**Kick-off: gear assembly cell with a six-axis robot arm**

Plants that assemble small gear drives still set the last gear by hand. Their automation teams want an arm and its stations on one plate, which they bolt to their own open frame and maintain themselves. We plan 60 cells a year.

**The work**
- Gear plates measure 84 x 56 mm, weigh 0.17 kg loaded, and have gripping notches 40 mm apart.
- The gear is plastic, 44 mm across and 7 mm thick. Its 15 mm bore goes on a 14.7 mm spigot, pushed with 50 N at most.
- Set one gear every ten seconds. Keep six plates in the cell, and let one gear wait while the next arrives.
- Provide a place for plates set aside, and a hand-over place that rises at least 40 mm.
- Add a separate handler for loaded plates, with at least 150 mm of stroke. The teams will try out a later infeed on it; it has no part in this cycle.

**The arm**
- It carries 5 kg, head included, centred up to 100 mm beyond the flange.
- It reaches 600 mm from its base axis to the flange and repeats within ±0.05 mm.
- Flange to ISO 9409-1-31.5-4-M5.
- It brings switched air at 4 bar and eight signals near the wrist for the plant's own tools.
- No arm joint or raised plate may drop when power fails.
- A shoulder or elbow motor must come out without dismantling the links.

**Place**
- Indoors, with oily dust. The frame top is 1050 x 700 mm.
- At most 90 kg, for the plants' hoists.
- The plant provides the guard, and a cabinet with 200 V servo supply, 48 V and 24 V.

**Cost:** under 32,000 euros to build, without cabinet and guard.

Our shop mills, turns, paints and assembles. Regular suppliers do sheet metal, moulding, forging, castings, printing, extrusions, gears, rubber and heat treatment.

## Design

**What the arm has to hold**

I start with the arm stretched out level. With an upper arm of 270 mm, a forearm of 310 mm offset by 30 mm, and 80 mm from wrist axis to flange, the flange reaches 25 + 270 + 311 + 80 = 686 mm from the base axis. The 5 kg load then hangs 761 mm from the shoulder axis, which is 37 N m. I estimate 7 kg for the upper arm at 0.13 m, 5 kg for the elbow at 0.30 m, 3 kg for the forearm at 0.47 m and 1.2 kg for the wrist at 0.60 m. They add 45 N m.

| Joint | Needs | Rated / peak |
|---|---|---|
| J1 | 5.0 kg m², no gravity | 63 / 137 N m |
| J2 | 82 N m | 87 / 204 N m |
| J3 | 35 N m | 38 / 96 N m |
| J4, wrist bent | 9.1 N m | 18 / 43 N m |
| J5 | 9.1 N m | 9.5 / 28 N m |
| J6 | load on its axis | 3.7 / 12 N m |

Each rating is the lower of the reducer's own and motor torque x ratio x 0.75. J1's peak gives 137 / 5.0 = 27 rad/s², so 328°/s takes about 0.2 s before rotor inertia is counted. On these guesses J2, J3 and J5 have under a tenth to spare, so I rate fast work at 2.5 kg. The gripper head weighs about 1.5 kg.

Planetary reducers would cost less, but their backlash would eat the ±0.05 mm. All six joints get strain wave units with a crossed roller bearing round the output, and servo motors with spring brakes.

**Getting a motor out past the cables**

Shoulder and elbow are forks. A bearing on both sides would be stiffer, but it would close the side through which motor and cables must pass. I let the right side carry everything. The motor lies on the axis, its reducer reaches into the right ear, and a C45 steel disc ties the output to that ear. The left side stays open. Its hatches are 90 and 82 mm across, and the motors measure 78 mm over their corners. The motor's screws are driven from the left, and a plug in the disc opens on its shaft screw. The right elbow cheek carries the whole forearm, so a 5 mm inner wall runs on to the outer wall as a rib.

The brake leaves with its motor, and the open joint would drop, under up to 82 N m at the shoulder and 35 N m at the elbow. So a hardened 5 mm gauge pin locks it first. At the joint's mastering angle the pin passes through the fork's lug and 4 mm into the link, 84 mm from the shoulder axis or 68 mm from the elbow's. It carries 82 / 0.084 = 980 N or 35 / 0.068 = 515 N. The larger force makes 50 MPa of shear and, over the 2.5 mm gap, about 360 MPa of bending in the pin, and 49 MPa on the cast hole. Two such pins must ship with each cell but aren't in its parts list yet, and the motor's screws stay tight until the pin is in. If the motor is dead, a sling on the plant's hoist carries the links to that angle with the brake released. The new motor is mastered on the same pin.

At J1 a motor under the reducer would block the cable way. It stands 70 mm behind instead, and a 5 mm pitch belt drives a hollow unit with a 29 mm bore. J4 has a hollow motor in line, because the slim elbow has no room for a belt. At J5 an in-line motor would stick out by its 68 mm length. I lay it across the forearm, 84 mm behind the axis, and a belt fits under a cover that stands 17 mm off its seat. Two 4 mm dowels carry J5's torque: 28 N m / (2 x 14 mm) = 1,000 N each, or 80 MPa in shear.

One harness rises through J1, rolls in a loop round the J2 and J3 motors, and passes tubes in J4 and J6. It twists over 280 mm at J1 and 220 mm at J4, which is hard on it, so I treat it as a wearing part. A three-valve block in the forearm feeds six M5 fittings, and ten user wires end at a socket beside them.

**Links at sixty a year**

Milled from solid, the upper arm would start as about 29 kg of aluminium. Die casting needs tools that 60 parts cannot repay. The cost aim settles on sand-cast A356, each hollow link round one core, with walls of 5 to 7 mm and machined seats. The side covers come to 120 of each shape a year, so they are printed in PA12 without a mould. Felt rings, squeezed from 2 to 1.8 mm, keep dust out of both forks.

**Stations round the arm**

A straight shuttle for six 66 mm pallets needs room for their row and five steps more, about 730 mm. A dial brings every plate to the same spot within 350 mm. Its pallets are 98 x 66 mm with 14 mm corners. Eight of them at a radius of 119 mm pass each other with 1.2 mm between their inner corners. The indexer is rated at 5.4 N m. Dial and load have about 0.06 kg m², so 20 rad/s² takes 1.2 N m, and a 45° step lasts about 0.4 s.

Each pallet sits on a 6 mm and an 8 mm pin, so it goes on one way round. The plays of pallet, gear plate and hub add up to about 0.5 mm sideways. The spigot's 1 mm chamfer catches that, and a force sensor above the gripper tells the controller when to stop pushing. Before friction in its wedge, the gripper gives 60 N a jaw. At a friction of 0.15 that holds 18 N, against 1.7 N for a loaded plate. The same fingers take the plates by their notches, so one head does both jobs. This gripper has no brake, but its 4 mm screw moves the wedge only 1 mm a turn. On a mean diameter of 3.5 mm that is a slope of 1 / (3.14 x 3.5) = 0.09. At a friction of 0.15 the screw can't run back, and the jaws stay shut without power.

A gear held by the head hangs 304 mm below the wrist axis. With the shoulder 335 mm above the plate, the wrist works only 108 mm above the shoulder as it seats a gear at the dial.

The side stand and the lift stand on 30 mm stainless tube in slit clamps. Welded frames would need a jig and could not be adjusted. The lift is a bought ball-screw slide with a brake: it raises about 1.1 kg, or 11 N, with 30 N rated. Two pegs between arm and dial hold the waiting gears. The handler is a bought 200 mm axis with swivel and gripper on a 40 x 80 extrusion. Its 100 N moves about 3 kg. Without a brake the gripper would let go of its plate when power fails, so it has a spring brake on its motor, which adds 0.1 kg. A motor of J6's size is 65 mm long with its brake, and the gripper's housing 86 mm. A loaded pallet weighs 0.3 kg, or 3 N. At a friction of 0.15 that takes 10 N a jaw, and the brake locks the jaws at up to 100 N.

The cell plate is 930 x 600 x 15 mm. In steel it would weigh 65 kg and take the cell to about 116 kg. In 6061 it weighs 22 kg, so aluminium it is. Four M10 screws pull two frame members up under the arm's foot.

**Putting it together**

The arm is built from the base upward. The J1 belt goes round its motor pulley first, then the reducer's plain pulley slides into the loop. The turret's bolts are reached through a 70 mm hole, and the forearm's through a 42 mm one; rubber plugs close both. Each fork takes its link, then motor from the left, then reducer and disc from the right. The harness goes in before covers and connector housing close. The finished arm is lowered on two dowels.

**Check against the brief**

- Payload 5 kg at 100 mm: not shown. J2 needs 82 of its 87 N m, J3 35 of 38 and J5 9.1 of 9.5, on estimated link masses; these must be worked out from the model before release. The reducers' bearings and full speed with 5 kg are to be tested.
- Reach: met, 686 mm against 600. Repeatability and ten-second cycle: to be tested. Push: nothing bears on the gear from above, so at a friction of 0.15 it slips in the fingers at 18 N; whether that seats every gear is to be tested. A push nearer the allowed 50 N needs a shoulder on the fingers above the gear, which isn't in the model yet.
- Flange: met, to the standard: four M5 on 31.5 mm, a 40 mm boss, a 20 mm recess and a 5 mm pin hole.
- Six plates: met, six pallets on eight stations. One waiting gear: met with two pegs, but the nearer one needs J3 at 65.4° of its 66°.
- Place for plates set aside: met, one pallet on the side stand and pins for a second.
- Hand-over rise: met, 50 mm against 40.
- Handler stroke: met, 200 mm against 150. It reaches neither dial nor lift, and its jaws fit the 66 mm pallets, so plates must be brought to it on pallets. Whether that suits the teams is still to be asked; bare plates would need other fingers.
- Air and signals: met, 4 bar through three valves, and ten wires where eight signals are asked.
- Power failure: brakes on all six joints, the lift and the handler's gripper, and a self-locking screw in the head's gripper; their holding is to be tested.
- Motor change: met at shoulder and elbow, 78 mm through hatches of 90 and 82 mm; the brake comes out with the motor, so a gauge pin must lock the joint first, against 82 N m at the shoulder and 35 N m at the elbow.
- Frame: met, 930 x 600 mm on 1050 x 700 mm; the arm itself swings beyond the plate, inside the guard. Mass: met by estimate, 73 kg of the 90 allowed.
- Oily dust: felts and covers are to be tested.
- Cost: not costed, so the 32,000 euros stay open until the parts list is priced. Sand castings, printed covers, sawn tube and bought axes serve it.

Three weak spots remain. The controller must keep the arm off its own base, and with the forearm rolled a cover can touch the upper arm up to 1.1° before J3's buffer acts, so the buffer's sector must end sooner by that and by what the rubber gives. The controller must also limit J1's acceleration with the elbow bent, for the sake of the J3 and J4 bearings; I have yet to work out that limit from their moment ratings. Thick junctions in base, turret and forearm may hold small voids, so I want the first castings cut open.

design.py (build123d, millimetres) builds the pieces and their assembly, and ends with product, the parts list, where each made piece names the folder of its shop programs. Its other words: bodies: what moves as one, the first standing still; joins: how the copies of a body hold; joints: a tree, each at 0 in the pose drawn; loops: pins that close a linkage; couples: gears, screws, belts and cables; order: each copy with the way it comes from, and how far; show: about six seconds of the product at work; along: threaded on before the wire is fixed; yearly: how many are made in a year; spec: the ratings, loads, sizes and flows of such a product; drives: what moves each axis; tools: tool points with their payload; harnesses: wires and cables with their ends, holds and runs, cut to length. Part 1 of 5:

FILE: design.py
"""Gear assembly cell: a six-axis arm, an indexing dial, a linear handler, two pallet stands and a signal tower on one plate."""

import math
from collections import namedtuple
from functools import cache

from build123d import *


# ---------------------------------------------------------------- ways and standard sizes
UP = (Align.CENTER, Align.CENTER, Align.MIN)
CUT, KEEP = Mode.SUBTRACT, Mode.INTERSECT
HERE, CENTRE = Location(), ((0, 0),)
FRONT, REAR, LEFT, RIGHT, DOWN = Rot(Y=90), Rot(Y=-90), Rot(X=-90), Rot(X=90), Rot(X=180)  # each turns +Z that way
ALONG_X = Plane((0, 0, 0), (0, 1, 0), (1, 0, 0))
ALONG_Z = Plane((0, 0, 0), (0, -1, 0), (0, 0, 1))
Thread = namedtuple("Thread", "pitch clearance head counterbore key")
METRIC = {  # ISO 261, ISO 273, ISO 4762
    2.5: Thread(0.45, 2.9, 4.5, 5, 2), 3: Thread(0.5, 3.4, 5.5, 6, 2.5), 4: Thread(0.7, 4.5, 7, 8, 3), 5: Thread(0.8, 5.5, 8.5, 9.5, 4),
    6: Thread(1, 6.6, 10, 11, 5), 8: Thread(1.25, 9, 13, 15, 6), 10: Thread(1.5, 12, 16, 18, 8)}
FIT, PRESS, TIGHT = 0.04, 0.08, 0.02  # off a spigot that slides home; on a plastic one that is pressed; off a bore that grips ground steel

# ---------------------------------------------------------------- axes
# In each link X points forward, Y to the left and Z up, with the upper arm upright and the forearm level.
PLATE_L, PLATE_W, PLATE_T = 930, 600, 15
ROBOT_AT = (632, 480)
SHOULDER_X, SHOULDER_Z = 25, 335
UPPER_ARM_L = 270
ELBOW_OFFSET = 30
FOREARM_L = 310
FLANGE_X = 80
POSE = {"J1": 45, "J2": -28, "J3": 47, "J4": 0, "J5": 71, "J6": 45}
TRAVEL = {"J1": (-170, 170), "J2": (-100, 135), "J3": (-210, 66), "J4": (-190, 190), "J5": (-120, 120), "J6": (-360, 360)}
MASTERING = {"J1": -90, "J2": -45, "J3": 40}  # a gauge pin enters both links at these angles, and at 0 of J4 and J5; J6 goes by its flange's pin hole. The pin also locks J2 or J3 while its motor is out
GAUGE_D, GAUGE_DEPTH, GAUGE_LUG_W = 5.02, 4, 11
J1_GAUGE_Z, J5_GAUGE, J4_NOTCH_L, J4_NOTCH_Y = 200, (0, 32), 20, 43
AT_J2, AT_J3, AT_J4, AT_J5 = Pos(SHOULDER_X, 0, SHOULDER_Z), Pos(Z=UPPER_ARM_L), Pos(Z=ELBOW_OFFSET), Pos(X=FOREARM_L)

BASE = Pos(*ROBOT_AT, PLATE_T) * Rot(Z=180)
TURRET = BASE * Rot(Z=POSE["J1"])
ARM = TURRET * AT_J2 * Rot(Y=POSE["J2"])
ELBOW = ARM * AT_J3 * Rot(Y=POSE["J3"])
FOREARM = ELBOW * AT_J4 * Rot(X=POSE["J4"])
WRIST = FOREARM * AT_J5 * Rot(Y=POSE["J5"])
HEAD = WRIST * Pos(X=FLANGE_X) * REAR * Rot(Z=180 - POSE["J6"])  # on the flange's face, Z toward the wrist

# ---------------------------------------------------------------- drives
# Each reducer is a catalogue gear set (sizes 25, 20, 17 and 14 are 85, 70, 60 and 50 across), which its maker houses to order with a crossed roller
# bearing round the output. The three small motors are frameless stators, housed to order likewise. Teeth, rollers and windings are not drawn
Servo = namedtuple("Servo", "watts square corner flange_t stator_l brake_d brake_l encoder_d encoder_l pilot pcd screw shaft_d shaft_l key end_screw bore socket_r socket_z grams")
SERVO_400 = Servo(400, 60, 78, 6, 58, 58, 27, 46, 19, 50, 70, 4, 14, 30, 5, 5, 0, 36, -16, 1350)
SERVO_200 = Servo(200, 60, 78, 6, 40, 58, 27, 46, 19, 50, 70, 4, 11, 25, 4, 4, 0, 23, -75.5, 1000)
SERVO_100 = Servo(100, 60, 58, 0, 28, 56, 16, 50, 12, 32, 46, 3, 24, 20, 3, 0, 19, 18, 0, 680)
SERVO_50 = Servo(50, 38, 46, 0, 30, 38, 23, 34, 15, 22, 38, 3, 8, 13, 2, 3, 0, 19, -41, 430)
SERVO_40 = Servo(40, 38, 46, 0, 27, 38, 23, 34, 15, 22, 38, 3, 10, 13, 2, 0, 6, 19, -41, 410)
PILOT_L, SOCKET_PITCH = 2.5, 9
Gear = namedtuple("Gear", "size ratio od length pcd count screw grip cup_d out_d out_pcd out_angles out_screw centre seal wall motor grams")
GEAR_J2 = Gear(25, 100, 88, 46, 77, 12, 4, 41, 64, 58, 44, range(0, 360, 36), 6, 20, 53, 10, SERVO_400, 1500)
GEAR_J3 = Gear(20, 80, 73, 38, 64, 12, 3, 33, 52, 45, 34, range(0, 360, 45), 6, 16, 53, 9, SERVO_200, 900)
GEAR_J4 = Gear(17, 80, 65, 34, 58, 12, 3, 27.5, 44, 42, 35, range(0, 360, 45), 4, 19, 34, 8, SERVO_100, 600)
GEAR_J6 = Gear(14, 50, 54, 24, 47, 16, 2.5, 14, 36, 35, 29, (75, 105, 165, 195, 255, 285), 3, 11, 25, 5, SERVO_40, 330)
SEAL_CORD = 1.5
SHAFT_SEALS = {GEAR_J4: (22, 28, 4), GEAR_J6: (8, 12, 3)}  # shut the grease off from the hollow shafts: sleeve, seat, width
PLUG_THREAD, PLUG_L = 10, 8  # DIN 906 M10 x 1
Belt = namedtuple("Belt", "pitch width teeth pulley_teeth back land depth tooth flange_d flange_t pulley_w")
BELT_J1 = Belt(5, 9, 60, 32, 1.2, 0.57, 2, 2.9, 55, 1.5, 13)  # HTD 5M
BELT_J5 = Belt(3, 6, 80, 24, 0.8, 0.38, 1.2, 1.7, 26, 1, 9)  # HTD 3M
J1_SPAN, J5_SPAN = [(b.teeth - b.pulley_teeth) * b.pitch / 2 for b in (BELT_J1, BELT_J5)]

# ---------------------------------------------------------------- base
# A row of a link: station, half width, low edge, high edge, (width, height) of the low corner bands and of the high ones, roundness.
WALL, THIN_WALL = 7, 5
BASE_TOP, DECK_Z, DECK_D, DECK_T = 173, 185, 120, 14
BASE_OUTLINE = [(8, 90), (30, 86.5), (90, 84), (150, 84.5), (176, 88.5)]  # height, radius
BASE_ROOM_D = 156
FOOT, FOOT_T, FOOT_BOLTS, FOOT_SEAT = 184, 15, 160, 12
FOOT_DOWELS, FOOT_DOWEL_D, FOOT_DOWEL_DEPTH = [(82, 58), (82, -58)], 6, 11
FOOT_SLOT = (8, FOOT_DOWEL_D + FIT)  # one dowel enters a reamed hole, and the other a slot that points to it
NECK_X, HOOD_X = -138, -171
GASKET_T, GASKET_GAP, LAND_D = 1.5, 1.2, 7.5  # lands round the screws set the squeeze
NECK_ROWS = [(-141, 62, 6, 180, (8, 8), (40, 48), 0.1), (-20, 66, 6, 166, (8, 8), (44, 50), 0.1)]
HOOD_ROWS = [(-173, 58, 12, 160, (8, 8), (30, 32), 0.1), (-136, 62, 6, 181.5, (8, 8), (41, 49.5), 0.1)]
PANEL = Location(Plane((HOOD_X, 0, 0), (0, -1, 0), (-1, 0, 0)))  # the connector face, Z outward
PANEL_T = 6
HOOD_SCREWS = [(-49, 29), (49, 29), (-49, 92), (49, 92), (-36, 132), (36, 132)]
POWER_AT, DATA_AT, USER_AT, AIR_AT, PURGE_AT, VENT_AT, EARTH_AT = (20, 106), (0, 137), (-16, 116), (-39, 116), (-30, 84), (0, 35), (30, 36)
POWER_THREAD, SOCKET_THREAD, AIR_THREAD = 32, 16, 10
BOARD_L, BOARD_W, BOARD_T, BOARD_HOLES = 76, 56, 1.6, (68, 48)
BOARD_Z, BOSS_TOP, BOND_AT = 50, -19, (22, 141)  # bosses inside the connector face, for board and earth wire
BOARD_AT = PANEL * Pos(0, BOARD_Z, BOSS_TOP) * Rot(Y=180)
BATTERY_AT, BATTERY_SCREWS = PANEL * Pos(0, 26, -46), 72  # just behind the connector housing
LID_D, LID_T, LID_Z, LID_PCD = 168, 2, 5, 152
STOP_X, STOP_Z, STOP_HALF, BUFFER_T = (-118, -98), 192, 6, 3
STOP_RIB_AT, STOP_RIB_D, STOP_RIB_Y = Pos(-102, 0, 176), 14, (-12, 34)
J1_OD, J1_FLANGE_T, J1_PCD, J1_BODY, J1_DEPTH = 115, 9, 102, 90, 27.5  # hollow strain wave unit 25
J1_OUT_D, J1_OUT_PCD, J1_OUT_Z, J1_IN_D, J1_IN_PCD, J1_IN_Z, J1_BORE = 76, 57, 21, 42, 35.5, -33.5, 29
J1_BELT_Z = DECK_Z + J1_IN_Z - BELT_J1.pulley_w / 2
SHELF_Z, J1_PLATE_T, J1_SLIDE = 126, 4, 3
SHELF_X, SHELF_Y, SHELF_L = -32, 40, 32
SHELF_SCREWS = [(SHELF_X + dx, y) for dx in (-10, 10) for y in (-SHELF_Y, SHELF_Y)]
BASE_POST, BASE_POST_L, NECK_TIE = (-18, 0), 50, (-85, 45, 45)

# ---------------------------------------------------------------- turret
TURRET_Z = 175
TURRET_ROWS = [  # height, rear, front, half width, fullness
    (172, -92, 92, 92, 2), (205, -91, 91, 91, 2), (235, -86, 88, 90, 2.2), (265, -76, 82, 88, 2.8), (295, -67, 78, 86.5, 3.7),
    (325, -62, 76, 86, 4.3), (350, -54, 72, 85, 4.2), (376, -30, 56, 72, 3.4)]
DOME_OUTLINE = [(0, 81), (32, 80), (52, 77), (68, 72.5), (80, 66.5), (90, 58)]  # half width, radius
SCOOP_AT, SCOOP_R = Pos(99, 0, 253), 45
ROOT_R, ROOT_HALF, ROOT_FACE_D, JOINT_GAP = 77, 30, 185, 2.5
SLOT_FLARE = [(88, ROOT_HALF + JOINT_GAP), (92, 42), (150, 80)]  # radius about J2, half width
SLOT_FLOOR = [(-125, 226), (38, 252), (66, 229), (125, 174)]
SLOT_SLOPE = (SLOT_FLOOR[1][1] - SLOT_FLOOR[0][1]) / (SLOT_FLOOR[1][0] - SLOT_FLOOR[0][0])
ACCESS_AT, ACCESS_D = Pos(Z=SLOT_FLOOR[0][1] - SLOT_FLOOR[0][0] * SLOT_SLOPE) * Rot(Y=-math.degrees(math.atan(SLOT_SLOPE))), 70  # over the J1 bolts
FLOOR_Z, FLOOR_T, FLOOR_HOLE, FLOOR_SEAT_D = DECK_Z + J1_OUT_Z, 10, 42, 68
LUG_R, LUG_HALF = 114, 6
PAD_L, PAD_W, PAD_PITCH = 44, 18, 22
TURRET_PAD, TURRET_PAD_Y = (0, 220), 93
TURRET_BOND, BOND_SEAT_D, RING_TERMINAL_T = AT_J2 * Rot(Y=-80) * Pos(0, 82, 50) * LEFT, 14, 0.8  # the earth screw's seat under the left cover

# The two forks, at J2 and J3: cover seat, cover, cast ring, output disc, ear bore, cable openings, stop screw with its buffer, felt ring and gauge lug.
Fork = namedtuple("Fork", "joint gear inner seat_y recess_d cover_d ring_d disc_d disc_play disc_t disc_pcd bore_d hatch_d cable_d stop_r stop_angle stop_screw stop_sink buffer felt lug")
SHOULDER_FORK = Fork("J2", GEAR_J2, ROOT_HALF + JOINT_GAP, 88, 124, 119, 114, 108, 0.1, 12, 98, 90, 90, 132, 54, 90, 10, 0, (18, 10), (137, 145), (84, -45, 12))
BARREL_R, BARREL_HALF = 58, 45
ELBOW_FORK = Fork("J3", GEAR_J3, BARREL_HALF + JOINT_GAP, 80, 108, 107, 116, 100, FIT, 10, 90, 79, 82, 104, 44, -110, 8, 5, (14, 8), (107, 113), (68, 115, 8))
DISC_SCREWS, COVER_SCREWS, COVER_RIM, OVERRUN = 12, 4, 4, 1.5  # a buffer meets the end of its sector so many degrees beyond the range
FELT_T, FELT_GAP, LAND_STOCK = 2, 1.8, 1.5  # each felt runs on a machined land

# ---------------------------------------------------------------- upper arm and elbow
ARM_ROWS = [
    (0, 26, -76, 62, (6, 6), (6, 6), 0), (30, 26, -77, 56, (6, 6), (6, 6), 0), (60, 27, -77, 46, (6, 8), (7, 7), 0),
    (90, 36, -75, 38, (13, 18), (16, 14), 0), (120, 56, -71, 30, (26, 24), (28, 20), 0), (150, 73, -66, 29, (26, 18), (26, 14), 0),
    (180, 81, -63, 38, (18, 10), (18, 9), 0), (210, 84, -62, 49, (14, 6), (14, 6), 0), (240, 84, -62, 58, (13, 5), (13, 5), 0),
    (UPPER_ARM_L, 84, -62, 62, (13, 5), (13, 5), 0)]
ARM_WALL = 6
THROAT = [(90, 138), (34, 142), (8, 158), (-15, 158), (-45, 135), (-90, 126)]  # the fork's floor, from front to rear
THROAT_R = 12  # blends that floor into the cheeks
CHEEK_RIB_Z, RIB_HOLE_AT, RIB_HOLE_D = (105, 175), (-12, 140), 24  # the right cheek carries the elbow, so its inner wall runs on to the outer one
ARM_PAD, ARM_PAD_Y = (-6, 181), 84
ROOT_TIES, ROOT_TIE_R, TIE_PIN_D, CLEAT_D = (58, 205), 58, 9, 6  # angles from the arm's line
EAR_TIE, EAR_TIE_R, CHEEK_TIE, CHEEK_TIE_R = -120, 69, 148, 52  # cleats in the left ear and cheek
J2_LOOP_R, J2_LOOP_Y, J3_LOOP_R, J3_LOOP_Y = 49.5, (58, 5), 44, (66, 18)  # the harness rolls round the motors
ROUND_45 = (27.8, 27.8)
ELBOW_ROWS = [
    (-64, 22, -2, 42, (13, 13), (13, 13), 0.9), (-40, 38, -24, 60, (20, 20), (22, 22), 0.6), (-10, 43, -38, 72, (18, 18), (20, 24), 0.3),
    (20, 43, -42, 78, (18, 18), (19, 24), 0.3), (50, 43.5, -34, 79, (21, 21), (20, 24), 0.4), (76, 45, -22, 77, (25, 25), (24, 26), 0.7),
    (104, 45, -15, 75, ROUND_45, ROUND_45, 1)]
KNOB_D, KNOB_X, KNOB_Z = 34, -85, 17
EYE_X, EYE_Z, EYE_D = 57, 81, 24  # the lifting eye's boss
GAUGE_PADS, GAUGE_FACE = [(22, 72, 19), (8, 83, 5)], (38, 75, 14)  # on the left side: diameter, x, z
ELBOW_TIE, ELBOW_TIE_R = -55, 52
NOSE_X, J4_ADAPTER_D, J4_ADAPTER_PCD, NOSE_BORE = 102, 82, 72, 62

# ---------------------------------------------------------------- forearm and wrist
FOREARM_ROWS = [
    (101, 45, -45, 45, ROUND_45, ROUND_45, 1), (128, 52, -44.5, 44.5, (26, 24), (26, 24), 0.5), (154, 56, -44, 44, (25, 20), (25, 20), 0.1),
    (180, 56, -43.5, 43.5, (24, 19), (24, 19), 0), (206, 56, -43, 43, (23, 18), (23, 18), 0), (232, 56, -42.5, 42.5, (22, 17), (22, 17), 0),
    (258, 56, -42, 42, (21, 16), (21, 16), 0), (284, 56, -41.5, 41.5, (21, 15), (21, 15), 0), (FOREARM_L, 56, -41, 41, (21, 15), (21, 15), 0)]
FOREARM_X, SKIRT_D = NOSE_X + 1.5, 70
ROOT_FLANGE_X, ROOT_FLANGE_T, ROOT_HOLE, ROOT_SEAT_D = NOSE_X + GEAR_J4.length, 8, 27, 45
SIDE_Y, WEB_Y, CHEEK_Y = 39, 31, 29.5
SIDE_END_X, SIDE_END_R, COVER_WALL = 166, 52, 2.2
SIDE_SCREWS = [(x, z) for x in (150, 211, 272) for z in (-34, 34)] + [(FOREARM_L + 35, 0)]
SIDE_WINDOW, COVER_DIMPLE = (146, 212, -28, 28), (166, 17)
WRIST_THROAT = [(239, 50), (265, 22.5), (265, -22.5), (239, -50)]
THROAT_HOLE = 42
VALVE_X, TOOL_SOCKET_X, FOREARM_TOP, VALVE_Z = 178, 209, 45, 35
AIR_PORTS = [(VALVE_X + dx, y) for dx in (-6, 6) for y in (-13, 0, 13)]
VALVE_INLET, VALVE_SOCKET = Pos(8, 0, -27) * REAR, Pos(-4, 18, -15) * LEFT
VALVE_SCREWS = [(VALVE_X, -22), (VALVE_X, 22)]
J5_OD, J5_FLANGE_T, J5_PCD, J5_BODY, J5_CUP_D, J5_OUT_D, J5_OUT_PCD, J5_OUT_Z = 60, 3.5, 54, 48, 43, 36, 18, 13.5  # short strain wave unit 17
J5_DOWEL_D, J5_DOWEL_L, J5_DOWEL_PCD, J5_DOWEL_PROUD = 4, 10, 28, 3.5  # their tips pass inside the fork's cheek
J5_MOTOR_X, J5_PLATE_T, J5_BELT_Y = FOREARM_L - J5_SPAN, 3, 47.5
J5_PLATE_SCREWS = [(x, y) for x in (-31, 30) for y in (-20, 20)]  # from the motor's axis
LUG_X, TENSION_X, TENSION_Z, TENSION_PITCH = -38, -46, 5.5, 16
CHEEK_POST, WEB_POST, WEB_POST_Y, WEB_POST_L = (256, 8), (156, -10), 32, 26  # seats of the cable clips
FOREARM_BONDS = [(234, -15), (234, 15)]  # earth screws under the left cover
WEB_CLIP_D, WRIST_BUNDLE, CLIP_WALL = 8.8, 4.3, 1.4
BEARING_ID, BEARING_OD, BEARING_W, BEARING_SEAT, BEARING_FLOAT = 40, 52, 7, 51.98, 0.5  # 61808 in an N7 bore
WRIST_R, WRIST_HALF, WRIST_X, WRIST_POCKET = 40, 27.5, 41, 40
WRIST_POCKET_X, ENCODER_ROOM_X, ENCODER_ROOM_D = -14, -29, 39.6
BEND_ROOM_X, BEND_ROOM_W = -35, 19  # where the head's wires turn into the J6 tube
J6_TUBE_D, J6_TUBE_WALL, J6_TUBE_PLAY, J6_BUSH_D, J6_BUSH_L, J6_BUSH_SOCKET = 5, 0.5, 0.1, 8, 5, 2.5
RING_D, RING_Y, RING_PCD, RING_HOLE, RING_BORE, RING_PLAY, RING_GROMMET_Y = 44, 26, 30.5, 25, 22, 0.15, 37
# ISO 9409-1-31.5-4-M5
FLANGE_D, FLANGE_T, FLANGE_PCD, FLANGE_RECESS, FLANGE_RECESS_H, FLANGE_PIN = 40, 10, 31.5, 20, 6, 5
FLANGE_BOSS, FLANGE_PIN_HOLE = FLANGE_D - 0.02, FLANGE_PIN + 0.01  # h8 and H7

# ---------------------------------------------------------------- gripper head, down from the flange
ADAPTER_D, ADAPTER_Z, SENSOR_D, SENSOR_Z, SENSOR_PCD = 58, -8, 64, -36, 49
BLOCK_W, BLOCK_H = 56, 70
GRIPPER_Z, GRIPPER_H, GRIPPER_SCREWS = SENSOR_Z - BLOCK_H, 66, (16, 32)
MODULE_Z, MODULE_SCREWS = -37, (24, 14)
BRACKET_W, BRACKET_SCREWS, BRACKET_NOSE = 26, [(-10, -16), (-10, -40)], -68
TEACH_PIN_Y, BRACKET_H, CAMERA_SCREWS = -20, 64, [(-7, -10), (7, -10)]
JAW_TRAVEL, WEDGE_SLOPE = (-1, 3), 0.5  # a jaw meets the gear 1 mm before it is shut
WEDGE_TRAVEL = [end / WEDGE_SLOPE for end in JAW_TRAVEL]
NUT_Z, GRIP_SCREW_D, GRIP_LEAD, CAMERA_LEAD_Z = (-28, -23), 4, 1, -28
LEAD_HOLE, PLUG_HOLE, MODULE_HOLE, SENSOR_SOCKET_Y = 10.5, 14, 18, 10  # ways for the head's plugs
JAW_SCREWS, FINGER_L, FINGER_W = [(8, -3.5), (8, 3.5)], 52, 14
FINGER_Z = GRIPPER_Z - GRIPPER_H - 2
TOOTH_SEAT_W, TOOTH_SEAT_T, TOOTH_SEAT_Z = 8, 0.8, (3 - FINGER_L, 12 - FINGER_L)  # takes three teeth of the held gear
HELD_GEAR_Z = FINGER_Z - FINGER_L + 2

# ---------------------------------------------------------------- dial, pallets and work
WINDOWS = [(786, 838, 287, 360, 8), (824, 846, 125, 156, 6), (321, 349, 156, 206, 10)]  # x, x, y, y, corner radius
DIAL_AT, DIAL_D, DIAL_T, STATIONS, STATION_R = (461, 182), 296, 15, 8, 119
INDEXER_FOOT, INDEXER_FOOT_H, INDEXER_H, INDEXER_SCREWS, DIAL_PCD, CABLE_HOLE = 62, 33, 59, 46, 44, 20
NEST_T, NEST_PINS, DOWEL_L, PIN_PROUD = 10, {6: -21, 8: 21}, 20, 4  # diameter: x; the unlike pins let a pallet seat one way only
LOADED = (0, 3, 4, 5, 6, 7)  # the stations that carry a pallet
PALLET_L, PALLET_W, PALLET_T, PALLET_EDGE = 98, 66, 9, 1
CARRIER_T, CARRIER_SINK = 5, 2
WAIST_AT, WAIST_W = Pos(1.5, -2.5), 40  # here the arm's fingers take a gear plate, to carry it between stand, dial and lift
CARRIER_OUTLINE = [(-40, -22, 10), (20, -29, 12), (44, -27, 10), (45, 25, 11), (-34, 27, 11)]
MODULE, LARGE_TEETH, SMALL_TEETH, WHITE_TEETH, GEAR_W = 1, 28, 20, 42, 7
GRIP_R = MODULE * (WHITE_TEETH + 2) / 2
AXLE_D, HUB_D, HUB_H, PEG_D = 6, 20, 10, 15
GEAR_TRAINS = [((-21, 14), LARGE_TEETH, [(255, SMALL_TEETH)]), ((29, -17), LARGE_TEETH, [(168, SMALL_TEETH), (80, SMALL_TEETH)])]  # first gear; way to each next
HUB_AT = (33, 13)
SENSOR_POST_AT, SENSOR_POST_H, SENSOR_POST_SCREWS, DIAL_SENSOR_Z = (464, 63), 88, 16, 79
LEAD_HOLES = [(464, 76), (146, 520)]
SERVO_CABLE, SIGNAL_CABLE, HEAD_BUNDLE, GROMMET_Z = 9, 4.5, 1.9, PLATE_T - 5
GROMMET_HOLES = {SERVO_CABLE: CABLE_HOLE, SIGNAL_CABLE: 10.5, HEAD_BUNDLE: 10, WRIST_BUNDLE: RING_BORE}
FRAME_SCREWS = [(x, y) for x in (20, 330, 520, 740, PLATE_L - 20) for y in (20, PLATE_W - 20)]  # from below, through the user's open frame
FOOT_FRAME_SCREWS = (116, 160)  # four M10 draw two cross members of that frame up under the arm's foot
MAGAZINE_AT, MAGAZINE_H, MAGAZINE_T, MAGAZINE_PEGS, MAGAZINE_SCREWS = (481, 383), 81, 10, [(-34, -8), (24, -8)], 18

# ---------------------------------------------------------------- stands and tower
PILLAR_D, PILLAR_WALL, CLAMP_H, CLAMP_FLANGE, SLIT = 30, 3, 43, 13, 2
PILLAR_BORE, LUG_W, PINCH_Z = PILLAR_D - 2 * PILLAR_WALL, 20, 30
FRONT_STAND_AT, TWIN_PITCH, TWIN_SCREWS, FRONT_PILLAR_L = (786, 151), 58, (40, 106), 180
STAND_T, STAND_NESTS, REFERENCE_AT = 20, (-62, 72), (-37, 77)
FOOT_CLAMP_SCREWS, FOOT_PINCH_Y = [(x, y) for x in (-20, 20) for y in (-28, 24)], -29
REAR_STAND_AT, REAR_PILLAR_L = (254, 562), 143
CROSS_Z, CROSS_H, CROSS_REACH, CROSS_PINCH, LIFT_SCREWS = 83, 60, -51, [(22, 14), (22, 46)], [(-7, 12), (-7, 48)]
LIFT_TOP, LIFT_STROKE, LIFT_RODS, LIFT_PLATE_T = 106, 50, [(-24, -24), (-24, 10)], 20
LIFT_SCREW_D, LIFT_LEAD = 6, 4
CROSS_SPARES = [(-43, 20), (-43, 44)]
LIFT_PLATE_AT, LIFT_PLATE_SCREWS = (5, -7), [(-36, -18), (-36, 18)]
LIFT_PLUG_AT, LIFT_PLUG_L = Pos(-39, -31, 32), 24
TOWER_AT, POLE_L, TOWER_SOCKET = (88, 520), 418, 15
TOWER_THREAD, TIER_THREAD = 32, 6

# ---------------------------------------------------------------- linear handler, from the foot of its post
# Its stroke passes beside dial and lift, and reaches neither; it has no part in setting the gears.
HANDLER_AT, HANDLER_FOOT_T = (94, 228), 16
HANDLER_FOOT_SCREWS = [(x, y) for x in (-11, 91) for y in (-59, 59)]
POST_W, POST_L, POST_H, POST_CELL = 40, 80, 205, 40  # 40 x 80 profile, slot 8
GUSSET, GUSSET_T, GUSSET_ROWS, GUSSET_FEET = 68, 8, (26, 54), (26, 52)
BRACE_T, BRACE_ROWS, BRACE_REACH, BRACE_H = 8, (-30, -10), 38, 46
AXIS_Y, AXIS_H, SLIDE_RANGE = (-62, 245), 40, (-90, 110)
CARRIAGE_Y, CARRIAGE_X, CARRIAGE_SCREWS, CARRIAGE_T = 88, 24, (56, 22), 10
SWIVEL_AT, SWIVEL_H, SWIVEL_SCREWS = (101, 104, 54), 42, [(-12, 22), (12, 22)]
SWIVEL_WELL, SWIVEL_WELL_Z = 26, 10  # the swivel's socket is sunk in its back
LEAD_WAY_HALF = (SWIVEL_AT[2] + SWIVEL_WELL_Z - AXIS_H / 2) / 2
LEAD_WAY = Pos(SWIVEL_AT[1] - CARRIAGE_Y, AXIS_H / 2 + LEAD_WAY_HALF)
SWIVEL_FLANGE_T, SWIVEL_PCD, SWIVEL_PLATE_T = 4, 34, 8
BIG_GRIPPER, BIG_GRIPPER_SCREWS, BIG_JAW_SCREWS, BIG_FINGER_L = (72, 86, 84), (58, 72), [(0, 8), (0, 17)], 78
BIG_JAW_TRAVEL = (-2, 8)  # a jaw meets the pallet 2 mm before it is shut
BIG_GRIPPER_FACE, BIG_PORTS, BIG_COVER_SCREWS = RIGHT * Pos(Z=BIG_GRIPPER[1] / 2), [(-17, -18), (-17, -49)], [(10, -30), (10, -58)]


# ================================================================ features
def polar(radius, angle):
    return radius * math.cos(math.radians(angle)), radius * math.sin(math.radians(angle))


def swung(radius, angle):
    """X and Z of a point that is tipped forward from upright by an angle."""
    return polar(radius, 90 - angle)


def ring(diameter, count, start=0):
    """The points of a bolt circle."""
    return [polar(diameter / 2, start + 360 * k / count) for k in range(count)]


def grid(dx, dy, x=0, y=0):
    """The corners of a rectangle; two points if a side is 0."""
    return sorted({(x + i * dx / 2, y + j * dy / 2) for i in (-1, 1) for j in (-1, 1)})


def boss(d, z0, z1, at=HERE, points=CENTRE, mode=Mode.ADD):
    """Cylinders from z0 to z1 along the Z of a place."""
    with Locations(*[at * Pos(x, y, min(z0, z1)) for x, y in points]):
        Cylinder(d / 2, abs(z1 - z0), align=UP, mode=mode)


def bore(d, z0, z1, at=HERE, points=CENTRE):
    boss(d, z0, z1, at, points, CUT)


def seat(d, mouth, floor, at=HERE, points=CENTRE, lead=0.5):
    """A fitting bore with a lead-in chamfer at its mouth."""
    bore(d, mouth, floor, at, points)
    with Locations(*[at * Pos(x, y, mouth) * (DOWN if floor < mouth else HERE) for x, y in points]):
        Cone(d / 2 + lead, d / 2, lead, align=UP, mode=CUT)


def tapped(size, face, depth, at=HERE, points=CENTRE):
    """Blind threads down from a face, drilled three pitches deeper."""
    pitch = METRIC[size].pitch
    bore(size, face, face - depth, at, points)
    bore(size - pitch if size != 8 else 6.8, face - depth, face - depth - 3 * pitch, at, points)


def counterbored(size, top, head_seat, bottom, at=HERE, points=CENTRE):
    """Clearance holes with a sunk seat for a cap screw."""
    bore(METRIC[size].counterbore, top, head_seat, at, points)
    clearance(size, head_seat, bottom, at, points)


def pin_seat(d, face, depth, at=HERE, points=CENTRE):
    """A dowel's press bore, with a shoulder to stop on and a hole to drive it out by."""
    bore(d - TIGHT, face, face - depth, at, points)
    clearance(3, face - depth, face - depth - DOWEL_L, at, points)


def screw_heads(d, at=HERE, points=CENTRE):
    """The heads of a bought unit's own screws."""
    boss(d, 0, 0.4 * d, at, points)
    with BuildSketch(Plane(at * Pos(Z=0.1 * d))) as sockets:
        with Locations(*points):
            RegularPolygon(0.3 * d, 6)
    extrude(sockets.sketch, 0.3 * d, mode=CUT)


def socket_well(mouth, length=10.5, width=6, depth=5):
    """The recess of a bought unit's socket."""
    pocket(-length / 2, length / 2, -width / 2, width / 2, -depth, 0, at=mouth)


def clearance(size, z0, z1, at=HERE, points=CENTRE):
    bore(METRIC[size].clearance, z0, z1, at, points)


def oval(length, width, z0, z1, at=HERE, points=CENTRE, mode=Mode.ADD):
    """Pads or slots with round ends, along X."""
    with BuildSketch(Plane(at * Pos(Z=min(z0, z1)))) as outline:
        with Locations(*points):
            SlotOverall(length, width)
    extrude(outline.sketch, abs(z1 - z0), mode=mode)


def block(x0, x1, y0, y1, z0, z1, r=0, at=HERE, mode=Mode.ADD):
    """A box between those faces; r rounds its edges along Z."""
    with BuildSketch(Plane(at * Pos((x0 + x1) / 2, (y0 + y1) / 2, min(z0, z1)))) as outline:
        if r:
            RectangleRounded(abs(x1 - x0), abs(y1 - y0), r)
        else:
            Rectangle(abs(x1 - x0), abs(y1 - y0))
    extrude(outline.sketch, abs(z1 - z0), mode=mode)


def pocket(x0, x1, y0, y1, z0, z1, r=0, at=HERE):
    block(x0, x1, y0, y1, z0, z1, r, at, CUT)


def prism(corners, z0, z1, plane=Plane.XY, mode=Mode.ADD):
    """An extruded outline; a corner's third number is its radius."""
    with BuildSketch(plane.offset(z0)) as outline:
        with BuildLine():
            Polyline(*[c[:2] for c in corners], close=True)
        make_face()
        for x, y, radius in (c for c in corners if len(c) > 2):
            fillet(outline.vertices().sort_by_distance((x, y, 0))[0], radius)
    extrude(outline.sketch, z1 - z0, dir=plane.z_dir, mode=mode)


def turned(corners, at=HERE, mode=Mode.ADD):
    """A revolved outline of (diameter, z) corners."""
    with BuildSketch(Plane(at * Rot(X=90))) as half:
        with BuildLine():
            Polyline(*[(d / 2, z) for d, z in corners], close=True)
        make_face()
    revolve(half.sketch, Axis(at), mode=mode)


def flowing(outline, at=HERE, mode=Mode.ADD):
    """A revolved spline through (z, radius) points."""
    with BuildSketch(Plane(at * Rot(X=90))) as half:
        with BuildLine():
            curve = Spline(*[(r, z) for z, r in outline])
            Polyline(curve @ 1, (0, outline[-1][0]), (0, outline[0][0]), curve @ 0)
        make_face()
    revolve(half.sketch, Axis(at), mode=mode)


def barrel(radius, half, draft=0.9, at=HERE, mode=Mode.ADD):
    """A joint's drum about Y, with the mould's draft to both sides."""
    turned([(0, -half), (2 * (radius - draft), -half), (2 * radius, 0), (2 * (radius - draft), half), (0, half)], at * LEFT, mode)


def creased_section(row, wall):
    """Eight arcs: two faces, two sides and four corner bands."""
    station, half, low, high, (low_y, low_z), (high_y, high_z), roundness = row
    half, low, high, less = half - wall, low + wall, high - wall, 0.6 * wall
    crown = 0.02 + 0.08 * roundness
    side = half - crown * (high - low - low_z - high_z + 2 * less)
    low_y, high_y = half - low_y + less, half - high_y + less
    right = [(low_y, low + 2 * crown * low_y), (side, low + low_z - less), (side, high - high_z + less), (high_y, high - 2 * crown * high_y)]
    corners = [Vector(u, v, station) for u, v in right + [(-u, v) for u, v in right[::-1]]]
    arcs = []
    for k, (a, b) in enumerate(zip(corners, corners[1:] + corners[:1])):
        arcs.append(Edge.make_three_point_arc(a, (a + b) / 2 + (b - a).cross(Vector(0, 0, 1)) * (crown if k % 2 else 0.1), b))
    return Wire(arcs)


def lofted(rows, plane, wall=0, round_end=False):
    """A link's body through its rows, or the room inside a wall; round_end closes it about the joint axis in its last row."""
    sections = [creased_section(row, wall) for row in rows]
    solid = Solid.make_loft(sections)
    if round_end:
        half = Face(sections[-1]).split(Plane.ZX)
        solid = solid.fuse(Solid.revolve(half, 180, Axis((0, 0, rows[-1][0]), (1, 0, 0))), tol=1e-3)
    return plane * solid


def column_section(row, wall):
    """A smooth, symmetric outline between a circle (fullness 2) and a square."""
    z, rear, front, half, fullness = row
    points = []
    for c, s in ring(2, 32):
        reach = (abs(c) ** fullness + abs(s) ** fullness) ** (-1 / fullness)
        points.append(Vector((rear + front) / 2 + ((front - rear) / 2 - wall) * c * reach, (half - wall) * s * reach, z))
    return Wire([Edge.make_spline(points, periodic=True, parameters=list(range(33)))])


# ================================================================ cast links
# Each has a skin, which carries the machining stock, and a room that the cores form.
def sides(point):
    """A point (x, z) of a link as seen from its left and from its right."""
    return [(LEFT, (point[0], -point[1])), (RIGHT, point)]


def cleat(at, radius, angle, y, foot, side=1):
    """Takes a post with a cross bar out of a room; the harness is tied to the bar's arm on one side."""
    place = at * Rot(Y=angle) * Pos(0, y, radius)
    bore(CLEAT_D, -5 * side, 15 * side, place * REAR)
    bore(TIE_PIN_D, math.copysign(4, y - foot), foot - y, place * Pos(-10 * side, 0, 2) * LEFT)


def fork_bosses(fork, at):
    """Takes the rings that carry the output disc and the left cover out of a fork's room."""
    bore(fork.ring_d, fork.seat_y - fork.disc_t - 12, 100, at * RIGHT)
    bore(fork.ring_d, fork.seat_y - 7, 100, at * LEFT)


def fork_openings(fork, at):
    """Adds the cable way, the hatch, the cored bore and the stop buffer's sector to a fork's room."""
    inside, buffer_r = fork.inner + fork.buffer[1], fork.buffer[0] / 2
    boss(fork.cable_d, 0, fork.inner + 10, at * LEFT)
    boss(fork.hatch_d, 0, 100, at * LEFT)
    boss(fork.bore_d - 5, 0, 100, at * RIGHT)
    boss(fork.bore_d + 3, 0, fork.inner + 10, at * RIGHT)
    spare = math.degrees(math.asin(buffer_r / fork.stop_r)) + OVERRUN
    low, high = TRAVEL[fork.joint]
    with BuildSketch(Plane(at * Rot(Y=fork.stop_angle + low - spare) * Rot(Y=-90))) as sector:
        Rectangle(fork.stop_r + buffer_r + 1.2, inside, align=(Align.MIN, Align.MAX))
    revolve(sector.sketch, Axis(at * LEFT), high - low + 2 * spare)


def land_face(fork):
    return fork.inner - JOINT_GAP + FELT_GAP


def fork_lands(fork, at):
    """Takes the felts' lands out of a fork's gap; their flanks lead the felts in."""
    (small, large), crest = fork.felt, land_face(fork) - LAND_STOCK
    for side in (LEFT, RIGHT):
        turned([(small - 2, fork.inner + 1), (small - 2, fork.inner), (small + 3, crest), (large, crest), (large + 6, fork.inner), (large + 6, fork.inner + 1)], at * side, CUT)


def gauge_lug(fork, at):
    """The lug on the left rim of a fork, through which the gauge pin goes."""
    radius, angle, height = fork.lug
    with BuildSketch(Plane(at * Rot(Y=angle) * Pos(0, fork.inner - 1, radius - 5) * LEFT)) as outline:
        SlotCenterToCenter(10, GAUGE_LUG_W, rotation=90)
    extrude(outline.sketch, height + 1, taper=2)


def gauge_hole(fork):
    """The hole in a link's left side that lines up with its fork's lug."""
    radius, angle, _ = fork.lug
    face = fork.inner - JOINT_GAP
    bore(GAUGE_D, face, face - GAUGE_DEPTH, Rot(Y=angle - MASTERING[fork.joint]) * Pos(Z=radius) * LEFT)


def fork_seats(fork, at):
    """Machines a fork for its felts, its gauge pin, its output disc and its two covers."""
    ledge, (radius, angle, height) = fork.seat_y - fork.disc_t, fork.lug
    bore(fork.felt[1] + 7, -land_face(fork), land_face(fork), at * LEFT)
    bore(GAUGE_D, fork.inner, fork.inner + height, at * Rot(Y=angle) * Pos(Z=radius) * LEFT)
    for side in (LEFT, RIGHT):
        bore(fork.recess_d, fork.seat_y, 100, at * side)
    seat(fork.disc_d, fork.seat_y, ledge, at * RIGHT)
    bore(fork.bore_d, ledge, ledge - 14, at * RIGHT)
    tapped(4, ledge, 8, at * RIGHT, ring(fork.disc_pcd, DISC_SCREWS))
    bore(3, fork.seat_y, fork.seat_y - 8, at * LEFT, cover_screws(fork))
    bore(METRIC[fork.stop_screw].key + 2.5, -fork.seat_y, 12 - fork.seat_y, at * RIGHT, [swung(fork.stop_r, fork.stop_angle + POSE[fork.joint])])  # for the stop screw's key


def cover_screws(fork):
    return ring(fork.disc_pcd, COVER_SCREWS, 45)


def gear_bolts(gear):
    """The bolts through a reducer's housing; the wrist's walls take eight of its sixteen."""
    if gear is GEAR_J6:
        return [p for k, p in enumerate(ring(gear.pcd, gear.count, 180 / gear.count)) if k % 4 in (0, 3)]
    return ring(gear.pcd, gear.count)


def output_bolts(gear):
    return [polar(gear.out_pcd / 2, angle) for angle in gear.out_angles]


def motor_bolts(servo):
    return ring(servo.pcd, 4, 45)


def gear_face(fork):
    """How far to the right of the link's middle the reducer seats."""
    return fork.seat_y - fork.disc_t - fork.gear.length


def motor_wall(fork):
    """Machines the wall that carries the reducer outside and the motor inside; the motor comes out by itself, through the hatch."""
    gear, face = fork.gear, gear_face(fork)
    inside = face - gear.wall
    bore(gear.motor.corner + 4, inside, inside - 6, RIGHT)
    seat(gear.motor.pilot, face, inside, RIGHT)
    bore(gear.motor.screw, face, inside, RIGHT, motor_bolts(gear.motor))
    bore(gear.screw, face, inside, RIGHT, gear_bolts(gear))
    stop = [swung(fork.stop_r, fork.stop_angle)]
    bore(fork.stop_screw, fork.inner, inside, RIGHT, stop)
    bore(METRIC[fork.stop_screw].counterbore, inside + fork.stop_sink, inside - 6, RIGHT, stop)


def load_pads(point, face):
    """Machines the oval pads that take a user's fittings."""
    for side, (x, y) in sides(point):
        oval(PAD_L + 2, PAD_W + 2, face, face + 5, side, [(x, y)], CUT)
        tapped(4, face, 6, side, grid(PAD_PITCH, 0, x, y))


@cache
def base_skin():
    with BuildPart() as skin:
        flowing(BASE_OUTLINE)
        add(lofted(NECK_ROWS, ALONG_X))
        half = FOOT / 2
        with BuildPart():
            prism([(half, -half, 12), (half + 2, 0), (half, half, 12), (-half, half, 12), (-half - 2, 0), (-half, -half, 12)], -5, 20)
            prism([(-half, -2), (0, -4), (half, -2), (half, FOOT_T - 1), (0, FOOT_T + 1), (-half, FOOT_T - 1)], -100, 100, Plane.YZ, KEEP)
        boss(DECK_D + 4, BASE_TOP, DECK_Z + 2.5)
        prism([(STOP_X[0] - 2, 160), (STOP_X[1], 160), (STOP_X[1], 218, 5), (STOP_X[0] + 6, 218, 5), (STOP_X[0], 202)], -STOP_HALF, STOP_HALF, Plane.XZ)
        turned([(0, STOP_RIB_Y[0]), (STOP_RIB_D - 1, STOP_RIB_Y[0]), (STOP_RIB_D, 0), (STOP_RIB_D - 2, STOP_RIB_Y[1]), (0, STOP_RIB_Y[1])], STOP_RIB_AT * LEFT)
    return skin.part


@cache
def base_room():
    with BuildPart() as room:
        turned([(0, -6), (BASE_ROOM_D, -6), (BASE_ROOM_D, BASE_TOP - 14), (BASE_ROOM_D - 12, BASE_TOP - 8), (DECK_D - 4, BASE_TOP - 8),
                (DECK_D - 8, DECK_Z - DECK_T), (J1_BODY - 5, DECK_Z - DECK_T), (J1_BODY - 5, DECK_Z + 5), (0, DECK_Z + 5)])
        add(lofted([(NECK_X - 6, *NECK_ROWS[0][1:]), NECK_ROWS[1]], ALONG_X, WALL))
        for y in (-1, 1):
            pocket(-54, -10, 33 * y, 90 * y, SHELF_Z + 2, SHELF_Z + 11)
            oval(SHELF_L, 12, SHELF_Z - 2, SHELF_Z + 3, points=[(SHELF_X, SHELF_Y * y)], mode=CUT)
        cleat(Pos(NECK_TIE[0], 0, NECK_TIE[2]), 0, 180, NECK_TIE[1], 70, -1)
        oval(28, 10, 0, -6, BATTERY_AT * Rot(Z=90), grid(0, BATTERY_SCREWS, -9), CUT)
        bore(16, -6, 15, points=ring(LID_PCD, 4))
        for x, y in HOOD_SCREWS:
            oval(39, 11, HOOD_X - NECK_X - 10, 0, PANEL, [(x + math.copysign(14, x), y)], CUT)
    return room.part


def make_base():
    with BuildPart() as base:
        add(base_skin())
        add(base_room(), mode=CUT)
        pocket(-150, 100, -100, 100, -10, 0)
        pocket(NECK_X - 10, NECK_X, -70, 70, 0, 200)
        turned([(DECK_D, BASE_TOP), (FOOT, BASE_TOP), (FOOT, 200), (0, 200), (0, DECK_Z), (DECK_D, DECK_Z)], mode=CUT)
        seat(J1_BODY, DECK_Z, DECK_Z - DECK_T - 1, lead=1)
        tapped(4, DECK_Z, 9, points=ring(J1_PCD, 12))
        bore(LID_D + 2, 0, LID_Z)
        bore(4, LID_Z, 16, points=ring(LID_PCD, 4))
        counterbored(10, 20, FOOT_SEAT, 0, points=grid(FOOT_BOLTS, FOOT_BOLTS))
        bore(FOOT_DOWEL_D + 0.02, 0, 20, Pos(*FOOT_DOWELS[0]))
        oval(*FOOT_SLOT, 0, 20, Pos(*FOOT_DOWELS[1]) * Rot(Z=90), mode=CUT)
        oval(SHELF_L + 2, 14, SHELF_Z - 3, SHELF_Z, points=grid(0, 2 * SHELF_Y, SHELF_X), mode=CUT)
        bore(5, SHELF_Z, SHELF_Z + 12, points=SHELF_SCREWS)
        bore(3, 0, -6, BATTERY_AT, grid(BATTERY_SCREWS, 0))
        bore(4, HOOD_X - NECK_X, HOOD_X - NECK_X - 10, PANEL, HOOD_SCREWS)
        bore(4, -STOP_HALF, STOP_HALF, RIGHT, [(sum(STOP_X) / 2, STOP_Z)])
        bore(GAUGE_D, STOP_X[0] - 2, STOP_X[1], Pos(Z=J1_GAUGE_Z) * FRONT)
    return base.part


def hood_bosses():
    return [*grid(*BOARD_HOLES, 0, BOARD_Z), BOND_AT]


@cache
def hood_skin():
    return lofted(HOOD_ROWS, ALONG_X)


@cache
def hood_room():
    with BuildPart() as room:
        add(lofted([(HOOD_X + PANEL_T, *HOOD_ROWS[0][1:]), (HOOD_ROWS[1][0] + 2, *HOOD_ROWS[1][1:])], ALONG_X, THIN_WALL))
        oval(42, 14, 0, -40, PANEL, [(x + math.copysign(14, x), y) for x, y in HOOD_SCREWS], CUT)
        bore(9, 0, BOSS_TOP - 2, PANEL, hood_bosses())
        extrude(room.faces().sort_by(Axis.X)[-1], 12)
    return room.part


def make_connector_housing():
    with BuildPart() as hood:
        add(hood_skin())
        add(hood_room(), mode=CUT)
        block(HOOD_X, NECK_X - GASKET_GAP, -70, 70, 0, 200, mode=KEEP)
        boss(LAND_D, HOOD_X - NECK_X, HOOD_X - NECK_X + GASKET_GAP, PANEL, HOOD_SCREWS)
        bore(11, BOSS_TOP, BOSS_TOP - 3, PANEL, hood_bosses())
        tapped(3, 0, 6, BOARD_AT, grid(*BOARD_HOLES))
        tapped(4, 0, 8, PANEL * Pos(*BOND_AT, BOSS_TOP) * DOWN)
        counterbored(4, 0, -4, HOOD_X - NECK_X, PANEL, HOOD_SCREWS)
        bore(POWER_THREAD, 0, -PANEL_T, PANEL, [POWER_AT])
        bore(SOCKET_THREAD, 0, -PANEL_T, PANEL, [DATA_AT, USER_AT, VENT_AT])
        bore(AIR_THREAD, 0, -PANEL_T, PANEL, [AIR_AT, PURGE_AT])
        bore(5, 0, -PANEL_T, PANEL, [EARTH_AT])
    return hood.part


def make_housing_gasket():
    row = (0, *NECK_ROWS[0][1:])
    with BuildPart() as gasket:
        extrude(Face(creased_section(row, 0.5), [creased_section(row, WALL)]), GASKET_T, dir=(0, 0, 1))
        oval(40, 12, 0, GASKET_T, points=[(x + math.copysign(14, x), y) for x, y in HOOD_SCREWS])
        extrude(Face(creased_section(row, 0.5)), GASKET_T, dir=(0, 0, 1), mode=KEEP)
        bore(LAND_D + 0.7, 0, GASKET_T, points=HOOD_SCREWS)
    return gasket.part


def turret_body(wall):
    with BuildPart() as body:
        rows = [(TURRET_ROWS[0][0] - wall, *TURRET_ROWS[0][1:]), *TURRET_ROWS[1:]]
        add(Solid.make_loft([column_section(row, wall) for row in rows]))
        barrel(SCOOP_R + wall, 100, -2, SCOOP_AT, CUT)
        dome = [(y * (1 - wall / 120), r - wall) for y, r in DOME_OUTLINE]
        flowing([(-y, r) for y, r in dome[:0:-1]] + dome, AT_J2 * LEFT * Rot(Z=90))
    return body.part


def arm_slot(wall=0):
    """What the upper arm sweeps between the turret's ears."""
    with BuildPart() as slot:
        flare = [(2 * r - wall, y + wall) for r, y in SLOT_FLARE]
        if wall:
            flare.append((2 * (SLOT_FLARE[-1][0] + wall), flare[-1][1]))
        turned([(0, flare[0][1]), *flare, *[(d, -y) for d, y in flare[::-1]], (0, -flare[0][1])], AT_J2 * LEFT)
        prism([*[(x, z - 1.2 * wall) for x, z in SLOT_FLOOR], (125, 430), (-125, 430)], -100, 100, Plane.XZ, KEEP)
    return slot.part


@cache
def turret_skin():
    with BuildPart() as skin:
        add(turret_body(0))
        prism([(86, STOP_Z - 10), (LUG_R, STOP_Z - 5, 3), (LUG_R, STOP_Z + 5, 3), (86, STOP_Z + 13)], -LUG_HALF, LUG_HALF, Plane.XZ)
        for side, point in sides(TURRET_PAD):
            oval(PAD_L, PAD_W, 80, TURRET_PAD_Y + 2, side, [point])
        gauge_lug(SHOULDER_FORK, AT_J2)
    return skin.part


@cache
def turret_room():
    with BuildPart() as room:
        add(turret_body(WALL))
        add(arm_slot(WALL - 1), mode=CUT)
        turned([(0, FLOOR_Z - 2), (J1_OUT_D + 12, FLOOR_Z - 2), (J1_OUT_D + 20, FLOOR_Z + 1), (200, FLOOR_Z + 1), (200, FLOOR_Z + 9),
                (FLOOR_SEAT_D - 1, FLOOR_Z + 9), (FLOOR_SEAT_D - 2, FLOOR_Z + FLOOR_T + 2), (0, FLOOR_Z + FLOOR_T + 2)], mode=CUT)
        fork_bosses(SHOULDER_FORK, AT_J2)
        for side, point in sides(TURRET_PAD):
            oval(PAD_L, PAD_W, TURRET_PAD_Y - 13, 100, side, [point], CUT)
        bore(ACCESS_D + 14, -4, 18, ACCESS_AT)
        fork_openings(SHOULDER_FORK, AT_J2)
        bore(BOND_SEAT_D - 2, -8, 4, TURRET_BOND)
        cleat(AT_J2, EAR_TIE_R, EAR_TIE, J2_LOOP_Y[0], 100)
        boss(FLOOR_HOLE - 5, FLOOR_Z - 5, FLOOR_Z + 20)
        boss(ACCESS_D, -20, 1, ACCESS_AT)
        boss(ACCESS_D + 4, 0.2, 14, ACCESS_AT)
        add(arm_slot())
        fork_lands(SHOULDER_FORK, AT_J2)
    return room.part

def make_turret():
    with BuildPart() as turret:
        add(turret_skin())
        add(turret_room(), mode=CUT)
        bore(200, TURRET_Z - 10, TURRET_Z)
        seat(J1_OUT_D, FLOOR_Z - 2, FLOOR_Z)
        seat(FLOOR_HOLE, FLOOR_Z, FLOOR_Z + FLOOR_T, lead=1)
        bore(FLOOR_SEAT_D, FLOOR_Z + FLOOR_T, FLOOR_Z + FLOOR_T + 3)
        clearance(4, FLOOR_Z, FLOOR_Z + FLOOR_T, points=ring(J1_OUT_PCD, 12, 15))
        fork_seats(SHOULDER_FORK, AT_J2)
        load_pads(TURRET_PAD, TURRET_PAD_Y)
        bore(BOND_SEAT_D, 0, 10, TURRET_BOND)
        bore(4, 0, -8, TURRET_BOND)
        bore(GAUGE_D, 70, 100, Rot(Z=-MASTERING["J1"]) * Pos(Z=J1_GAUGE_Z) * REAR)
    return turret.part


def elbow_gap(wall=0):
    """The room between the upper arm's cheeks."""
    with BuildPart() as gap:
        half = ELBOW_FORK.inner + wall
        prism([*[(x, z - 1.2 * wall) for x, z in THROAT], (-90, 360), (90, 360)], -half, half, Plane.XZ)
        cheeks = gap.faces().filter_by(Plane.XZ)
        fillet(cheeks.edges().filter_by_position(Axis.Z, 0, THROAT[2][1] + 1), THROAT_R + wall)
    return gap.part


@cache
def upper_arm_skin():
    with BuildPart() as skin:
        add(lofted(ARM_ROWS, ALONG_Z, round_end=True))
        barrel(ROOT_R, ROOT_HALF + 2.5)
        for side, point in sides(ARM_PAD):
            oval(PAD_L, PAD_W, 70, ARM_PAD_Y + 2, side, [point])
        gauge_lug(ELBOW_FORK, AT_J3)
    return skin.part


@cache
def upper_arm_room():
    with BuildPart() as room:
        add(lofted(ARM_ROWS, ALONG_Z, ARM_WALL, round_end=True))
        for side in (LEFT, RIGHT):
            turned([(0, ROOT_HALF - ARM_WALL), (ROOT_FACE_D, ROOT_HALF - ARM_WALL), (ROOT_FACE_D + 48, ROOT_HALF + 18), (0, ROOT_HALF + 18)], side, CUT)
        boss(2 * (ROOT_R - ARM_WALL), -ROOT_HALF + WALL, ROOT_HALF - WALL, LEFT)
        bore(128, gear_face(SHOULDER_FORK) - GEAR_J2.wall - 2, 40, RIGHT)
        add(elbow_gap(THIN_WALL), mode=CUT)
        pocket(THROAT[-1][0], THROAT[0][0], -ELBOW_FORK.inner, -ELBOW_FORK.inner - THIN_WALL, *CHEEK_RIB_Z)
        boss(RIB_HOLE_D, ELBOW_FORK.inner, ELBOW_FORK.inner + THIN_WALL, RIGHT, [RIB_HOLE_AT])
        fork_bosses(ELBOW_FORK, AT_J3)
        for side, point in sides(ARM_PAD):
            bore(10, ARM_PAD_Y - 12, 100, side, grid(PAD_PITCH, 0, *point))
        fork_openings(ELBOW_FORK, AT_J3)
        boss(SHOULDER_FORK.cable_d, 0, 40, LEFT)
        for angle in ROOT_TIES:
            cleat(HERE, ROOT_TIE_R, angle, J2_LOOP_Y[1], -ROOT_HALF, -1)
        cleat(AT_J3, CHEEK_TIE_R, CHEEK_TIE, J3_LOOP_Y[0], 100, -1)
        add(elbow_gap())
        fork_lands(ELBOW_FORK, AT_J3)
    return room.part


def make_upper_arm():
    with BuildPart() as arm:
        add(upper_arm_skin())
        add(upper_arm_room(), mode=CUT)
        for side in (LEFT, RIGHT):
            bore(ROOT_FACE_D, ROOT_HALF, 60, side)
        motor_wall(SHOULDER_FORK)
        gauge_hole(SHOULDER_FORK)
        fork_seats(ELBOW_FORK, AT_J3)
        load_pads(ARM_PAD, ARM_PAD_Y)
    return arm.part


@cache
def elbow_skin():
    with BuildPart() as skin:
        add(lofted(ELBOW_ROWS, ALONG_X))
        barrel(BARREL_R, BARREL_HALF + 2)
        turned([(0, 55), (KNOB_D, 55), (KNOB_D, -KNOB_X - 8), (KNOB_D - 4, -KNOB_X - 3), (KNOB_D - 14, -KNOB_X), (0, -KNOB_X)], Pos(Z=KNOB_Z) * REAR)
        turned([(0, 70), (EYE_D + 4, 70), (EYE_D, EYE_Z + 2), (0, EYE_Z + 2)], Pos(X=EYE_X))
        for d, x, z in GAUGE_PADS:
            turned([(0, 34), (d + 1, 34), (d, BARREL_HALF + 2), (0, BARREL_HALF + 2)], Pos(x, 0, z) * LEFT)
    return skin.part


@cache
def elbow_room():
    face = gear_face(ELBOW_FORK)
    with BuildPart() as room:
        add(lofted(ELBOW_ROWS, ALONG_X, THIN_WALL + 0.5))
        block(-56, NOSE_X - 22, -60, 60, -60, 100, mode=KEEP)
        boss(2 * (BARREL_R - THIN_WALL), -BARREL_HALF + THIN_WALL, BARREL_HALF - THIN_WALL, LEFT)
        boss(KNOB_D - 14, 40, -KNOB_X - 7, Pos(Z=KNOB_Z) * REAR)
        bore(2 * BARREL_R - 4, face - GEAR_J3.wall - 2, 60, RIGHT)
        boss(ELBOW_FORK.cable_d, 0, 55, LEFT)
        turned([(0, 34), (SERVO_100.encoder_d + 3, 34), (NOSE_BORE, 50), (NOSE_BORE, NOSE_X + 10), (0, NOSE_X + 10)], AT_J4 * FRONT)
        cleat(HERE, ELBOW_TIE_R, ELBOW_TIE, J3_LOOP_Y[1], -40)
        bore(16, EYE_Z - 17, 100, Pos(X=EYE_X))
    return room.part


def j4_notch(at=HERE):
    """Half of it lies in the elbow's nose and half in the forearm; the gauge pin is laid in both."""
    oval(J4_NOTCH_L, GAUGE_D, J4_NOTCH_Y, 60, at * RIGHT, [(NOSE_X, 0)], CUT)


def make_elbow_housing():
    nose, ledge = AT_J4 * FRONT, NOSE_X - GEAR_J4.wall
    with BuildPart() as elbow:
        add(elbow_skin())
        add(elbow_room(), mode=CUT)
        for side in (LEFT, RIGHT):
            bore(2 * BARREL_R + 2, BARREL_HALF, 60, side)
        bore(GEAR_J3.od + 2, gear_face(ELBOW_FORK), 60, RIGHT)
        motor_wall(ELBOW_FORK)
        bore(GAUGE_FACE[0], BARREL_HALF, 60, Pos(GAUGE_FACE[1], 0, GAUGE_FACE[2]) * LEFT)
        gauge_hole(ELBOW_FORK)
        j4_notch(AT_J4)
        bore(100, NOSE_X, NOSE_X + 10, nose)
        seat(J4_ADAPTER_D, NOSE_X, ledge, nose)
        tapped(4, ledge, 9, nose, ring(J4_ADAPTER_PCD, 8, 22.5))
        bore(EYE_D + 4, EYE_Z, 100, Pos(X=EYE_X))
        tapped(6, EYE_Z, 10, Pos(X=EYE_X))
    return elbow.part


def wrist_gap(wall=0):
    with BuildPart() as gap:
        prism([*[(x - wall, z) for x, z in WRIST_THROAT], (370, -50), (370, 50)], -CHEEK_Y - 5 * wall, CHEEK_Y + 5 * wall, Plane.XZ)
    return gap.part


def side_field(less, y0, y1, side, mode):
    """The field of the forearm's side that a cover takes."""
    oval(400, 2 * (SIDE_END_R - less), y0, y1, side, [(SIDE_END_X - SIDE_END_R + less + 200, 0)], mode)


@cache
def forearm_skin():
    with BuildPart() as skin:
        add(lofted(FOREARM_ROWS, ALONG_X, round_end=True))
        for side in (LEFT, RIGHT):
            side_field(2, SIDE_Y + 2.5, 70, side, CUT)
        block(VALVE_X - 13, VALVE_X + 13, -27, 27, 38, FOREARM_TOP + 2, 8)
        boss(24, 38, FOREARM_TOP + 2, Pos(X=TOOL_SOCKET_X))
    return skin.part


@cache
def forearm_room():
    inner = ROOT_FLANGE_X + ROOT_FLANGE_T
    with BuildPart() as room:
        add(lofted(FOREARM_ROWS, ALONG_X, THIN_WALL))
        block(inner - 1, 280, -WEB_Y, WEB_Y, -50, 50, mode=KEEP)
        add(wrist_gap(WALL), mode=CUT)
        bore(ROOT_SEAT_D - 1, inner - 2, inner + 2, FRONT)
        pocket(VALVE_X - 15, VALVE_X + 15, -26, 40, VALVE_Z - 2, 50)
        block(*SIDE_WINDOW, 20, 60, 10, LEFT)
        block(J5_MOTOR_X - 23, J5_MOTOR_X + 23, -22, 22, 20, 60, 8, RIGHT)
        boss(THROAT_HOLE, 250, 280, FRONT)
        boss(ROOT_HOLE - 5, 120, inner + 5, FRONT)
        boss(SKIRT_D, 95, ROOT_FLANGE_X - 2, FRONT)
        add(wrist_gap())
    return room.part
